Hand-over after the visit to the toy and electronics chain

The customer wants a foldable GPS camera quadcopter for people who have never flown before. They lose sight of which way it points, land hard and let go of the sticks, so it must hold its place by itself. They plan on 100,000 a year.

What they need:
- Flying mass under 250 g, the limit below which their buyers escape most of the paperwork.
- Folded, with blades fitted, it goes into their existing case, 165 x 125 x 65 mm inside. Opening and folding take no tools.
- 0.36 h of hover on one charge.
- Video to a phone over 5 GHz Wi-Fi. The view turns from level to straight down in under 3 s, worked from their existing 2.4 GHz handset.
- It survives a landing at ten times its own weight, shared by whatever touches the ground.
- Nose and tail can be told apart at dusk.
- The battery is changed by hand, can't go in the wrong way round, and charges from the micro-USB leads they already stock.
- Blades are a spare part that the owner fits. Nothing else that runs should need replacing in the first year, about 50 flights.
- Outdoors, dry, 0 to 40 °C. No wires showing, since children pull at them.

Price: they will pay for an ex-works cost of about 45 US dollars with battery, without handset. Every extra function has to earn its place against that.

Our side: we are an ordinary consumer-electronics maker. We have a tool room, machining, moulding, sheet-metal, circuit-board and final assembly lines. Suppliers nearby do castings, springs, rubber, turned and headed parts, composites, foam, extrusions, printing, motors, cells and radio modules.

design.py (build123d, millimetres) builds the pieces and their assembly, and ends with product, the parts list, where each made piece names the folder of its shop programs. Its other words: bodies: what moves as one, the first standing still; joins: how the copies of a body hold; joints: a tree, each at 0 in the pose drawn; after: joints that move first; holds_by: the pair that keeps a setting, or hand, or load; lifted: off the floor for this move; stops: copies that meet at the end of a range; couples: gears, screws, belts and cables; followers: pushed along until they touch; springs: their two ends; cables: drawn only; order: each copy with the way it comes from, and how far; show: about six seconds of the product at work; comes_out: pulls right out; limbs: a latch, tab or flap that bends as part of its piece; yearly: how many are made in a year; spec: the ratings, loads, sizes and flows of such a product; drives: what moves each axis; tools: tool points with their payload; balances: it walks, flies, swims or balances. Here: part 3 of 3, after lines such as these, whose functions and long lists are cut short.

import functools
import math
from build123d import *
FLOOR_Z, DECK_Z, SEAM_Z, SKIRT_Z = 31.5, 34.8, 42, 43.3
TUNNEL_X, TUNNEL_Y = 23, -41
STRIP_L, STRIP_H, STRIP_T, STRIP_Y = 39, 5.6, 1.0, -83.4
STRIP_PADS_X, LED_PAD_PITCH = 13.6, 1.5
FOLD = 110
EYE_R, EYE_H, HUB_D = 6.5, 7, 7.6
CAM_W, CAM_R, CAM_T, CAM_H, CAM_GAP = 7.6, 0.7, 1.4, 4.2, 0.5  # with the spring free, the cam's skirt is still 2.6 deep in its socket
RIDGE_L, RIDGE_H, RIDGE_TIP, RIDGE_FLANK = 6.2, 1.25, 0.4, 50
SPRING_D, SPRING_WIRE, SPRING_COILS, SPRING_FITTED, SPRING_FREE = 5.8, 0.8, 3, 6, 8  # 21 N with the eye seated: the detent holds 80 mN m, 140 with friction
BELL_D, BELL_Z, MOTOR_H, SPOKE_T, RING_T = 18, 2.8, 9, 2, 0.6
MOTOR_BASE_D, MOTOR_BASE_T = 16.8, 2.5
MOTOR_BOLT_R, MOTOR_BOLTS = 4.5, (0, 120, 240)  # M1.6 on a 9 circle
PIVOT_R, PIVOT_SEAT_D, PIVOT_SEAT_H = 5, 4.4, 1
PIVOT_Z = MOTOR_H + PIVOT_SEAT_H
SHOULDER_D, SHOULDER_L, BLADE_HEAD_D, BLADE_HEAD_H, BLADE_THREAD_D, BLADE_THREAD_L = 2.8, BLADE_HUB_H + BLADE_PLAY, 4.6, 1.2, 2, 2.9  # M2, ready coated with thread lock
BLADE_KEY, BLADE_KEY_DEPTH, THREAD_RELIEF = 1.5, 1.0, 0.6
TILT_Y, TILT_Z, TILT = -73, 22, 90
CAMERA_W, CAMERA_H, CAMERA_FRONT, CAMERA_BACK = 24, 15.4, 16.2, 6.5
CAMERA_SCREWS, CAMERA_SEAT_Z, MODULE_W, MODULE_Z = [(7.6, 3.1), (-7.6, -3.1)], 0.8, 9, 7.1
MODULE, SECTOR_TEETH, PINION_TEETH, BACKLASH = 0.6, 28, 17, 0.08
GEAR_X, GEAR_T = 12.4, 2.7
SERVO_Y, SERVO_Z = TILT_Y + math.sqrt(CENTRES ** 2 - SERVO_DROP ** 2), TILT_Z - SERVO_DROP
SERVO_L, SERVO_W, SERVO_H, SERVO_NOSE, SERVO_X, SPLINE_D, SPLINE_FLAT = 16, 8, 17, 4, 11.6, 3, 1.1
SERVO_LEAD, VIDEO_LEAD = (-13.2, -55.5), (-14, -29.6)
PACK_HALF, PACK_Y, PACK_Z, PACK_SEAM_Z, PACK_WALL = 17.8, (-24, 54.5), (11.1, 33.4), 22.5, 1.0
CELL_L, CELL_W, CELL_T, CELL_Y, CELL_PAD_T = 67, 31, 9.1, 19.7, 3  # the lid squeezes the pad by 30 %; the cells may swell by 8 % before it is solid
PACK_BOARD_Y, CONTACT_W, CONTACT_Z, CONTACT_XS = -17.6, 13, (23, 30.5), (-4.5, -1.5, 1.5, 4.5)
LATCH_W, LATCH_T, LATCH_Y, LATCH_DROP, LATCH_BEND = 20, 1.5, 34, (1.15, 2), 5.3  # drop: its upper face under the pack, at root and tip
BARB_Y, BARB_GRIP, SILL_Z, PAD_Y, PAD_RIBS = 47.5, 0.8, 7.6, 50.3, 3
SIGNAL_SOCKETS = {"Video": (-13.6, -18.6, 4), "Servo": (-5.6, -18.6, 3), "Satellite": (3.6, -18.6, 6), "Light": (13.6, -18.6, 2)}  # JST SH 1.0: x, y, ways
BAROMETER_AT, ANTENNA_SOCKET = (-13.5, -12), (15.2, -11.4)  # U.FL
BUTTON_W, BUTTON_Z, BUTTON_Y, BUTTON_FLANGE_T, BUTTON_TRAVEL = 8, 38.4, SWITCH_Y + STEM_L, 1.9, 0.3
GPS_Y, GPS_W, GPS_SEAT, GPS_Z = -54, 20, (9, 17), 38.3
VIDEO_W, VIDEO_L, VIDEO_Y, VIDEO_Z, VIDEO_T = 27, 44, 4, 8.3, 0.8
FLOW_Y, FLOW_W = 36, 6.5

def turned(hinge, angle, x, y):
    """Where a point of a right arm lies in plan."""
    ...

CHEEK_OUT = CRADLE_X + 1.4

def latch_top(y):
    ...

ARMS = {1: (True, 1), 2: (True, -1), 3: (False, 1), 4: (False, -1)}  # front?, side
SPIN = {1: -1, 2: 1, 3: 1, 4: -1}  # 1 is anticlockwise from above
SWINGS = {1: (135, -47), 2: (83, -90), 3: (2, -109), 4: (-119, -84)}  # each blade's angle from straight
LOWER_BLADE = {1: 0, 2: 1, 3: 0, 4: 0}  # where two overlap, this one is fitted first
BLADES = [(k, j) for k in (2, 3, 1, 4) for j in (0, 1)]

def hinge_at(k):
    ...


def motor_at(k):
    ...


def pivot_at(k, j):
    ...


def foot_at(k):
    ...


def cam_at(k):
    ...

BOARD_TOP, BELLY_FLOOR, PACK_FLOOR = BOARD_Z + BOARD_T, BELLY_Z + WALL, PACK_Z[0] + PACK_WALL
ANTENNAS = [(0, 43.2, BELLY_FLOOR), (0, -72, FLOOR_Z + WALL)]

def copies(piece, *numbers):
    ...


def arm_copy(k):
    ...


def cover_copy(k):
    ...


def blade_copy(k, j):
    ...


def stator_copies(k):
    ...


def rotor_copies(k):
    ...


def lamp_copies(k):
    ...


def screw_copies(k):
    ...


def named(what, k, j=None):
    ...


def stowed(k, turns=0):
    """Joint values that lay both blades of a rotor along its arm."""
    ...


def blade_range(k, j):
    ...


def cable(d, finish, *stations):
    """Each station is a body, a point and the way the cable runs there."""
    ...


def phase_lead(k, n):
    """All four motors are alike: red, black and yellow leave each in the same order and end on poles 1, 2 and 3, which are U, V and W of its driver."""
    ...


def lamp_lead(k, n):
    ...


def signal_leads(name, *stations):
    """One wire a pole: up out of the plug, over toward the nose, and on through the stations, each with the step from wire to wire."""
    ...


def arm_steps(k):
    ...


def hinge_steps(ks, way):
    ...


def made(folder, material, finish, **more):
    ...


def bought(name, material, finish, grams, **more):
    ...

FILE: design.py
def thread(male, d, pitch, x, y, z0, z1):
    return {"male": male, "d": d, "pitch": pitch, "from": [x, y, z0], "to": [x, y, z1]}


ABOVE, BELOW, BEHIND, AHEAD = [0, 0, 1], [0, 0, -1], [0, 1, 0], [0, -1, 0]
INWARD, ABREAST = (-1, 0, 0), (0.7, 0, 0)
WRAP_R = HUB_D / 2 + 0.75  # of the leads round a hub
BLACK, NYLON = "#24262e plastic", "PA6-GF30"
MOTOR = "brushless outrunner motor 1503, 2600 KV, 7.4 V, 4 A"
SERVO = "sub-micro servo 2 g, 5 V, 180 deg, 0.012 N m, with potentiometer"
SWITCH = "side-actuated tactile switch EVQPU, 4.7 x 3.5, 1.6 N"
VIDEO_SOCKET = VIDEO_Y - 21, VIDEO_Z + VIDEO_T + 0.75  # y, z of the mouths of the video board's front sockets
CONNECTORS = [*[("Arm", k) for k in ARMS], *[(name, 1) for name in SIGNAL_SOCKETS], ("Light", 2), ("Light", 3)]
STRAIGHT = {named("blade", k, j): -SWINGS[k][j] for k, j in BLADES}

product = {
    "name": "Folding GPS camera quadcopter",
    "yearly": 100000,
    "pieces": {
        "Chassis": made("chassis", "ABS", BLACK),
        "Top cover": made("top_cover", "ABS", BLACK),
        "Belly cover": made("belly_cover", "ABS", BLACK),
        "Light bar": made("light_bar", "PC", "#5cc8ff plastic"),
        "Power button": made("power_button", "ABS", "dark grey plastic"),
        "Front arm right": made("front_arm_right", NYLON, BLACK),
        "Front arm left": made("front_arm_left", NYLON, BLACK),
        "Rear arm right": made("rear_arm_right", NYLON, BLACK),
        "Rear arm left": made("rear_arm_left", NYLON, BLACK),
        "Front leg right": made("front_leg_right", NYLON, BLACK),
        "Front leg left": made("front_leg_left", NYLON, BLACK),
        "Rear cover right": made("rear_cover_right", NYLON, BLACK),
        "Rear cover left": made("rear_cover_left", NYLON, BLACK),
        "Rear lens": made("rear_lens", "PC", "#46e08a plastic"),
        "Detent cam": made("detent_cam", "acetal (POM)", "white plastic"),
        "Detent spring": made("detent_spring", "spring steel", "steel"),
        "Blade anticlockwise": made("blade_anticlockwise", NYLON, "#2e3038 plastic"),
        "Blade clockwise": made("blade_clockwise", NYLON, "#2e3038 plastic"),
        "Blade screw": made("blade_screw", "cold-heading steel C10C", "blackened steel", threads=[thread(True, BLADE_THREAD_D, 0.4, 0, 0, -0.4, -BLADE_THREAD_L)]),
        "Camera front": made("camera_front", "ABS", BLACK),
        "Camera back": made("camera_back", "ABS", BLACK),
        "Camera cradle": made("camera_cradle", "ABS", BLACK),
        "Cradle lid": made("cradle_lid", "ABS", BLACK),
        "Tilt sector": made("tilt_sector", "acetal (POM)", "black plastic"),
        "Tilt pinion": made("tilt_pinion", "PA6", "white plastic"),
        "Damper": made("damper", "silicone", "black rubber"),
        "Battery tray": made("battery_tray", "PC-ABS V0", BLACK),
        "Battery lid": made("battery_lid", "PC-ABS V0", BLACK),
        "Cell pad": made("cell_pad", "foam", "black foam"),
        "Camera pad": made("camera_pad", "foam", "black foam"),
        "Barometer foam": made("barometer_foam", "foam", "black foam"),
        "Satellite tape": made("satellite_tape", "foam", "grey foam"),
        "Heat spreader": made("heat_spreader", "aluminium 1050-H14", "aluminium"),
        "Main board": made("main_board", "FR4", "blue"),
        "Nose LED board": made("nose_led_board", "FR4", "white"),
        "Arm LED board": made("arm_led_board", "FR4", "white"),
        "Motor base": bought(MOTOR, "aluminium", "black anodised", 1.2, threads=[thread(False, 1.6, 0.35, *turned((0, 0), angle, MOTOR_BOLT_R, 0)[:2], 0, MOTOR_BASE_T) for angle in MOTOR_BOLTS]),
        "Motor stator": bought(MOTOR, "silicon steel", "dark green paint", 1.9),
        "Motor windings": bought(MOTOR, "copper", "copper", 1.6),
        "Motor bearing": bought(MOTOR, "bearing steel", "steel", 0.14),
        "Motor bell": bought(MOTOR, "aluminium", "#5a5c64 paint", 0.7, threads=[thread(False, BLADE_THREAD_D, 0.4, x, 0, PIVOT_Z - THREAD_RELIEF, MOTOR_H - SPOKE_T) for x in (PIVOT_R, -PIVOT_R)]),
        "Motor ring": bought(MOTOR, "steel", "#c4c4cc paint", 1.6),
        "Motor magnets": bought(MOTOR, "neodymium", "nickel", 0.95),
        "Motor shaft": bought(MOTOR, "hardened steel", "steel", 0.12),
        "Motor clip": bought(MOTOR, "spring steel", "blackened steel", 0.01),
        "Servo case": bought(SERVO, "ABS", "black plastic", 1.9),
        "Servo output": bought(SERVO, "acetal (POM)", "white plastic", 0.1),
        "Camera module": bought("camera module 1080p with M7 lens, 9 x 9", "PC", "black glass", 1.2),
        "Downward camera": bought("optical flow camera module 6.5 x 6.5", "PC", "black glass", 0.3),
        "Video board": bought("5 GHz Wi-Fi video module for two cameras, 5 V 1.5 W", "FR4", "green plastic", 4.2),
        "Satellite module": bought("GPS receiver module with compass and 18 x 18 patch antenna, 5 V", "ceramic", "#c9a98a paint", 7),
        "Antenna": bought("self-adhesive flexible dipole antenna 2.4 and 5 GHz", "PET", "black plastic", 0.15),
        "Cell": bought("lithium polymer pouch cell 913167, 3.7 V, 2200 mAh, 10 C", "lithium polymer", "aluminium", 37),
        "Pack board": bought("2S lithium protection module (HY2120, 20 A) with fuse, USB charger (IP2326) and thermistor", "FR4", "green plastic", 2),
        "Power socket": bought("keyed battery blade socket, 4-way, 3 mm pitch, 20 A", "PA6", "black plastic", 1),
        "Power plug": bought("battery blade plug, right-angle, 4-way, 3 mm pitch, 20 A", "PA6", "black plastic", 1.5),
        "Power switch": bought(SWITCH, "PA6", "steel", 0.05),
        "Switch stem": bought(SWITCH, "PA6", "black plastic", 0.01),
        **{f"Arm {half}": bought(f"Molex Pico-Lock 1.5 {half}, 3-way, 3.5 A", "PA6", finish, 0.12) for half, finish in (("socket", "black plastic"), ("plug", "grey plastic"))},
        **{f"{name} {half}": bought(f"JST SH 1.0 {half}, {ways}-way, 1 A", "PA6", finish, 0.02 * ways)
           for name, (_, _, ways) in SIGNAL_SOCKETS.items() for half, finish in (("socket", "ivory plastic"), ("plug", "white plastic"))},
        "Hinge pin": bought("hardened dowel pin ISO 8734, 2 x 20", "hardened steel", "steel", 0.49),
        "Rear foot": {"bought": "FOOT 8x2.2"},
        "Motor screw": {"bought": "ISO7045 M1.6x4"},
        "Short screw": {"bought": "TAPPING 1.4x4"},
        "Long screw": {"bought": "TAPPING 1.4x5"},
    },
    "bodies": {
        "frame": ["Chassis-1"],
        **{named("arm", k): [arm_copy(k), cover_copy(k), *stator_copies(k), *lamp_copies(k), *screw_copies(k)] for k in ARMS},
        **{named("cam", k): [f"Detent cam-{k}"] for k in ARMS},
        **{named("bell", k): rotor_copies(k) + copies("Blade screw", 2 * k - 1, 2 * k) for k in ARMS},
        **{named("blade", k, j): [blade_copy(k, j)] for k, j in BLADES},
        "camera": ["Camera front-1", "Camera back-1", "Camera module-1", "Camera pad-1", "Tilt sector-1", *copies("Long screw", 9, 10)],
        "pinion": ["Servo output-1", "Tilt pinion-1"],
        "battery": ["Battery tray-1", "Battery lid-1", "Cell-1", "Cell-2", "Cell pad-1", "Pack board-1", "Power socket-1"],
        "button": ["Power button-1", "Switch stem-1"],
    },
    "joins": [
        *[[damper_copy, plate, "snap"] for damper_copy in copies("Damper", 1, 2, 3, 4) for plate in ("Cradle lid-1", "Chassis-1")],
        # Flats key both gears and the cradle's cheek shuts them in; the press only takes out their play. The servo's output is splined
        ["Tilt sector-1", "Camera front-1", "press"], ["Tilt pinion-1", "Servo output-1", "press"],
        ["Battery lid-1", "Battery tray-1", "weld"],  # ultrasonic, on the tray's energy director
        # Every "glue" is a self-adhesive layer or double-sided tape, thermal tape under the spreader
        ["Cell-1", "Battery tray-1", "glue"], ["Cell-2", "Cell-1", "glue"], ["Cell pad-1", "Cell-2", "glue"], ["Camera pad-1", "Camera module-1", "glue"],
        ["Power socket-1", "Pack board-1", "solder"], ["Power plug-1", "Main board-1", "solder"], ["Power switch-1", "Main board-1", "solder"],
        *[[f"{name} socket-{n}", "Main board-1", "solder"] for name, n in CONNECTORS],
        *[[f"{name} plug-{n}", f"{name} socket-{n}", "press"] for name, n in CONNECTORS],  # the arms' plugs latch
        ["Barometer foam-1", "Top cover-1", "glue"], ["Satellite tape-1", "Chassis-1", "glue"], ["Satellite module-1", "Satellite tape-1", "glue"],
        ["Heat spreader-1", "Video board-1", "glue"], ["Downward camera-1", "Belly cover-1", "glue"], ["Antenna-1", "Belly cover-1", "glue"], ["Antenna-2", "Chassis-1", "glue"],
        ["Rear foot-1", "Belly cover-1", "glue"], ["Rear foot-2", "Belly cover-1", "glue"],
    ],
    "joints": [
        # The front arms carry the legs, so the craft is in the hand while they fold; folded, it lies on its belly.
        *[{"name": named("fold", k), "type": "hinge", "on": "frame", "moves": named("arm", k), "at": hinge_at(k), "axis": [0, 0, side if front else -side], "range": [0, FOLD],
           "holds_by": [f"Detent cam-{k}", arm_copy(k)], "lifted": front, "after": {**stowed(k), **({**stowed(k + 2), named("fold", k + 2): FOLD} if front else {})}} for k, (front, side) in ARMS.items()],
        *[{"name": named("detent", k), "type": "slide", "on": "frame", "moves": named("cam", k), "at": cam_at(k).position, "axis": BELOW if front else ABOVE, "range": [0, RIDGE_H - CAM_GAP + 0.1]} for k, (front, _) in ARMS.items()],
        *[{"name": named("rotor", k), "type": "hinge", "on": named("arm", k), "moves": named("bell", k), "at": motor_at(k).position, "axis": [0, 0, SPIN[k]]} for k in ARMS],
        *[{"name": named("blade", k, j), "type": "hinge", "on": named("bell", k), "moves": named("blade", k, j), "at": pivot_at(k, j).position, "axis": ABOVE,
           "range": blade_range(k, j), "holds_by": "load", "after": {named("blade", k, 1 - j): -SWINGS[k][1 - j]}} for k, j in BLADES],
        {"name": "tilt", "type": "hinge", "on": "frame", "moves": "camera", "at": [0, TILT_Y, TILT_Z], "axis": [1, 0, 0], "range": [0, TILT]},
        {"name": "servo", "type": "hinge", "on": "frame", "moves": "pinion", "at": [GEAR_X, SERVO_Y, SERVO_Z], "axis": [1, 0, 0]},
        {"name": "battery", "type": "slide", "on": "frame", "moves": "battery", "at": [0, 0, PACK_SEAM_Z], "axis": BEHIND, "range": [0, 78], "comes_out": True, "after": {"latch": LATCH_BEND}},
        {"name": "button", "type": "slide", "on": "frame", "moves": "button", "at": [0, BUTTON_Y, (BUTTON_Z + SEAM_Z) / 2], "axis": AHEAD, "range": [0, BUTTON_TRAVEL]},
    ],
    "limbs": [{"name": "latch", "of": "Battery tray-1", "box": [[-LATCH_W / 2 - 0.3, LATCH_Y, SILL_Z - 2], [LATCH_W / 2 + 0.3, PACK_Y[1] + 0.3, latch_top(LATCH_Y) + 0.3]],
               "at": [0, LATCH_Y, latch_top(LATCH_Y) - LATCH_T / 2], "axis": [1, 0, 0], "range": [0, LATCH_BEND]}],
    "stops": [
        *[{"joint": named("fold", k), "at": at, "between": [cover_copy(k), "Chassis-1"]} for k in ARMS for at in (0, FOLD)],
        *[{"joint": named("blade", k, j), "at": at, "between": [blade_copy(k, j), blade_copy(k, 1 - j)]} for k, j in BLADES for at in blade_range(k, j)],
        {"joint": "battery", "at": 0, "between": ["Battery lid-1", "Chassis-1"]},
        {"joint": "button", "at": 0, "between": ["Power button-1", "Chassis-1"]},
        {"joint": "button", "at": BUTTON_TRAVEL, "between": ["Switch stem-1", "Power switch-1"]},
    ],
    "followers": [{"joint": named("detent", k), "between": [f"Detent cam-{k}", arm_copy(k)], "toward": -1} for k in ARMS],

    "springs": [{"copy": f"Detent spring-{k}", "from": ["frame", (cam_at(k) * Pos(0, 0, -CAM_T - SPRING_FITTED)).position], "to": [named("cam", k), (cam_at(k) * Pos(0, 0, -CAM_T)).position]} for k in ARMS],
    "couples": [{"follows": "servo", "drive": "tilt", "ratio": -SECTOR_TEETH / PINION_TEETH, "between": ["Tilt pinion-1", "Tilt sector-1"]}],
    # Tilt: the servo's 12 mN m through 17 : 28, less the friction of teeth and trunnions.
    "drives": [
        *[{"joint": named("rotor", k), "by": [f"Motor stator-{k}", f"Motor magnets-{k}"], "rated": 0.007, "peak": 0.012, "speed": 72000} for k in ARMS],
        {"joint": "tilt", "by": ["Servo case-1", "Servo output-1"], "rated": 0.008, "peak": 0.017, "speed": 40},
    ],
    "tools": [{"on": "Camera module-1", "at": [0, TILT_Y - CAMERA_FRONT, TILT_Z], "payload_kg": 0}],
    "balances": True,
    # Supply rails
    #   7.4 V, 14 A peak: two cells, pack board (protection, thermistor), blade socket and plug, main switch Q3 and Q4 on the main board. The power button
    #     closes that switch and the processor holds it; with it open only the button is fed. Pulling the pack isolates everything.
    #   5 V, 1 A: step-down converter U6, behind the main switch.
    #   3.3 V, 0.15 A: regulator U7, for processor, watchdog, inertial sensor, barometer and receiver.
    # Loads
    #   Motors 1 to 4: sensorless drivers U1 to U4, 3.3 A peak, three 28 AWG leads each through the arm to its plug. Each driver's DIR pin is strapped by SPIN:
    #     low turns U-V-W, anticlockwise (2, 3), high clockwise (1, 4). Each has its own data line to the processor, and all share a fault line.
    #     They are off until their DRVOFF line is pulled low. Watchdog U8 does that only while the processor asks for it and its control loop
    #     pulses U8; the handset's stop, or 0.1 s without a pulse, lets the line go.
    #   Rear lamps: 5 V, switched by Q1, two leads and a plug each. Nose strip: 5 V, switched by Q2, light lead.
    #   Tilt servo and its potentiometer: 5 V and a pulse, servo lead. Receiver and compass: 5 V, UART and I2C, satellite lead.
    #   Video board: 5 V and UART, video lead; it feeds the front camera through the hollow trunnion, the downward camera and the rear antenna.
    "cables": [
        *[phase_lead(k, n) for k in ARMS for n in range(3)],
        *[lamp_lead(k, n) for k in (3, 4) for n in range(2)],
        *signal_leads("Satellite", ((1.5, -36, 46), (-0.1, -1, -0.25), ABREAST), ((0, GPS_Y + GPS_W / 2 - 0.4, GPS_Z + 3.8), (0, -1, -0.9), ABREAST)),
        *signal_leads("Light", ((STRIP_PADS_X, -55, 44), (0, -1, -0.2), ABREAST), ((STRIP_PADS_X, STRIP_Y + STRIP_T / 2, SEAM_Z - STRIP_H / 2), AHEAD, (LED_PAD_PITCH, 0, 0))),
        *signal_leads("Servo", ((SERVO_LEAD[0], -47, 44), (0, -1, -0.3), ABREAST), ((*SERVO_LEAD, 36), BELOW, ABREAST), ((*SERVO_LEAD, SERVO_Z + 5), BELOW, (0, 0.7, 0)),
                      ((SERVO_LEAD[0] + 5, SERVO_LEAD[1], SERVO_Z), (1, 0, 0), (0, 0.7, 0)), ((SERVO_X - SERVO_H, SERVO_LEAD[1], SERVO_Z), (1, 0, 0), (0, 0.7, 0))),
        *signal_leads("Video", ((VIDEO_LEAD[0], VIDEO_LEAD[1], 41), BELOW, ABREAST), ((*VIDEO_LEAD, 32), BELOW, ABREAST), ((-11.5, VIDEO_LEAD[1], 15), BELOW, ABREAST),
                      ((-8.5, -24.5, VIDEO_SOCKET[1]), (0.6, 1, 0), (0.65, -0.35, 0)), ((-4.5, *VIDEO_SOCKET), BEHIND, (1, 0, 0))),
        cable(1, "black PVC", ("camera", (-2.5, TILT_Y - MODULE_Z, TILT_Z), BEHIND), ("camera", (-2.5, TILT_Y - 3.6, TILT_Z), BEHIND), ("camera", (-6.1, TILT_Y, TILT_Z), (-1, 0, 0)),
              ("camera", (-CHEEK_OUT + 0.3, TILT_Y, TILT_Z), (-1, 0, 0)), ("frame", (-20.1, TILT_Y + 3.6, TILT_Z), BEHIND), ("frame", (-19.3, -50, 17), (0.15, 1, -0.2)),
              ("frame", (-16, TUNNEL_Y + 1, 16), (0.7, 0.8, 0)), ("frame", (-4, -31, 11.5), (1, 0.7, -0.3)), ("frame", (4, *VIDEO_SOCKET), BEHIND)),
        cable(0.3, "orange plastic", ("frame", (0, FLOW_Y - FLOW_W / 2, BELLY_FLOOR + 3.1), AHEAD), ("frame", (0, FLOW_Y - 6, BELLY_FLOOR + 3.5), (0, -1, 0.4)), ("frame", (0, VIDEO_Y + 21, VIDEO_SOCKET[1]), AHEAD)),
        cable(0.8, "grey PVC", ("frame", (8, VIDEO_Y + 14, VIDEO_SOCKET[1]), BEHIND), ("frame", (8.6, 28, 9), (0, 1, -0.5)), ("frame", (8.8, 33, 6.3), (0, 1, -0.3)), ("frame", (9, ANTENNAS[0][1], BELLY_FLOOR + 0.6), (0, 1, -0.2))),
        cable(0.8, "grey PVC", ("frame", (*ANTENNA_SOCKET, BOARD_TOP + 1.2), (0.3, -1, 0.1)), ("frame", (17.4, -20, BOARD_TOP + 2), (0, -1, 0.15)), ("frame", (17, -35, BOARD_TOP + 3.2), (-0.1, -1, 0)), ("frame", (15, -52, 41.5), (-0.2, -1, -0.2)), ("frame", (9, ANTENNAS[1][1], ANTENNAS[1][2] + 0.6), (-0.2, -1, -0.2))),
        *[cable(1.2, finish, ("battery", (x, CELL_Y - CELL_L / 2, z), AHEAD), ("battery", (x, PACK_BOARD_Y + 1, z), AHEAD))
          for z in (PACK_FLOOR + CELL_T / 2, PACK_FLOOR + CELL_T * 1.5) for x, finish in ((-7, "red silicone"), (7, "black silicone"))],
    ],
    "order": [
        *[arm_steps(k) for k in ARMS],
        {"group": "servo", "steps": [{"put": ["Servo case-1", "Servo output-1"]}, {"put": ["Tilt pinion-1"], "from": [1, 0, 0], "travel": 6}]},
        {"group": "camera", "steps": [
            {"put": ["Camera front-1"]},
            {"put": ["Camera module-1"], "from": BEHIND, "travel": 20},
            {"put": ["Camera pad-1"], "from": BEHIND, "travel": 20},
            {"put": ["Camera back-1"], "from": BEHIND, "travel": 12},
            {"put": copies("Long screw", 9, 10), "from": BEHIND, "travel": 15},
            {"put": ["Tilt sector-1"], "from": [1, 0, 0], "travel": 8},
            {"put": ["@servo"], "from": BEHIND, "travel": 10}]},
        {"group": "lid", "steps": [{"put": ["Cradle lid-1"]}, {"put": copies("Damper", 1, 2, 3, 4), "from": ABOVE, "travel": 6}]},
        {"group": "cradle", "steps": [
            {"put": ["Camera cradle-1"]},
            {"put": ["@camera"], "from": ABOVE, "travel": 20},
            {"put": ["@lid"], "from": ABOVE, "travel": 12},
            {"put": copies("Long screw", 11, 12, 13), "from": ABOVE, "travel": 12}]},
        {"group": "video", "steps": [{"put": ["Video board-1"]}, {"put": ["Heat spreader-1"], "from": BELOW, "travel": 5}]},
        {"group": "belly", "steps": [
            {"put": ["Belly cover-1"]},
            {"put": ["Downward camera-1", "Antenna-1"], "from": ABOVE, "travel": 25},
            {"put": ["@video"], "from": ABOVE, "travel": 25},
            {"put": copies("Short screw", 1, 2, 3, 4), "from": ABOVE, "travel": 25},
            {"put": copies("Rear foot", 1, 2), "from": BELOW, "travel": 5}]},
        {"group": "board", "steps": [
            {"put": ["Main board-1"]},
            {"put": [f"{name} socket-{n}" for name, n in CONNECTORS], "from": ABOVE, "travel": 8},
            {"put": ["Power switch-1", "Switch stem-1"], "from": ABOVE, "travel": 8},
            {"put": ["Power plug-1"], "from": BELOW, "travel": 8}]},
        {"group": "top", "steps": [{"put": ["Top cover-1"]}, {"put": ["Barometer foam-1"], "from": BELOW, "travel": 10}]},
        {"group": "pack board", "steps": [{"put": ["Pack board-1"]}, {"put": ["Power socket-1"], "from": AHEAD, "travel": 10}]},
        {"group": "battery", "steps": [
            {"put": ["Battery tray-1"]},
            *[{"put": [copy], "from": ABOVE, "travel": 25} for copy in ("Cell-1", "Cell-2", "@pack board", "Cell pad-1", "Battery lid-1")]]},
        # Each cover finds its pins and lips first; its screws bite 2 before the detent springs are met, and draw it down
        {"put": ["Chassis-1"]},
        *hinge_steps((3, 4), BELOW),
        {"put": ["@cradle"], "from": BELOW, "travel": 25},
        {"put": ["@belly"], "from": BELOW, "travel": 25},
        {"put": copies("Long screw", *range(14, 20)), "from": BELOW, "travel": 30},
        {"put": ["@board"], "from": ABOVE, "travel": 25},
        {"put": copies("Long screw", 20, 21, 22, 23), "from": ABOVE, "travel": 12},
        *hinge_steps((1, 2), ABOVE),
        *[{"put": [f"Arm plug-{k}"], "path": [[6.3 * side, 0, 0], [0, 0, 10]]} for k, (_, side) in ARMS.items()],
        {"put": ["Satellite tape-1", "Antenna-2", "Nose LED board-1", "Light bar-1", "Power button-1"], "from": ABOVE, "travel": 15},
        {"put": ["Satellite module-1", *[f"{name} plug-{n}" for name, n in CONNECTORS if name != "Arm"]], "from": ABOVE, "travel": 15},
        {"put": ["@top"], "from": ABOVE, "travel": 20},
        {"put": copies("Long screw", *range(24, 32)), "from": BELOW, "travel": 48},
        *[{"put": [blade_copy(k, (LOWER_BLADE[k] + n) % 2) for k in ARMS], "from": ABOVE, "travel": 12} for n in (0, 1)],
        {"put": copies("Blade screw", *range(1, 9)), "from": ABOVE, "travel": 12},
        {"put": ["@battery"], "from": BEHIND, "travel": 80},
    ],
    "show": [
        {"light": True, "seconds": 0.3},
        {"move": STRAIGHT, "seconds": 0.6},
        {"move": {**{named("rotor", k): 1080 for k in ARMS}, "tilt": TILT}, "seconds": 1.6, "steady": True},
        {"move": {**{named("rotor", k): stowed(k, 5)[named("rotor", k)] for k in ARMS}, "tilt": 0}, "seconds": 1.4, "steady": True},
        {"move": {name: value for k in ARMS for name, value in stowed(k, 5).items()}, "seconds": 0.6},
        {"move": {named("fold", k): FOLD for k in (3, 4)}, "seconds": 0.9},
        {"move": {named("fold", k): FOLD for k in (1, 2)}, "seconds": 0.9},
    ],
    "spec": {"grams": 248, "volts": 7.4, "watts": 38.8, "run_hours": 0.335,
             "loads": [{"on": cover_copy(1), "newtons": 6, "way": ABOVE, "at": foot_at(1)},  # each leg's share of a landing at ten times the weight
                       {"on": "Motor bell-3", "newtons": 1.1, "way": ABOVE}]},  # each rotor's full thrust
}
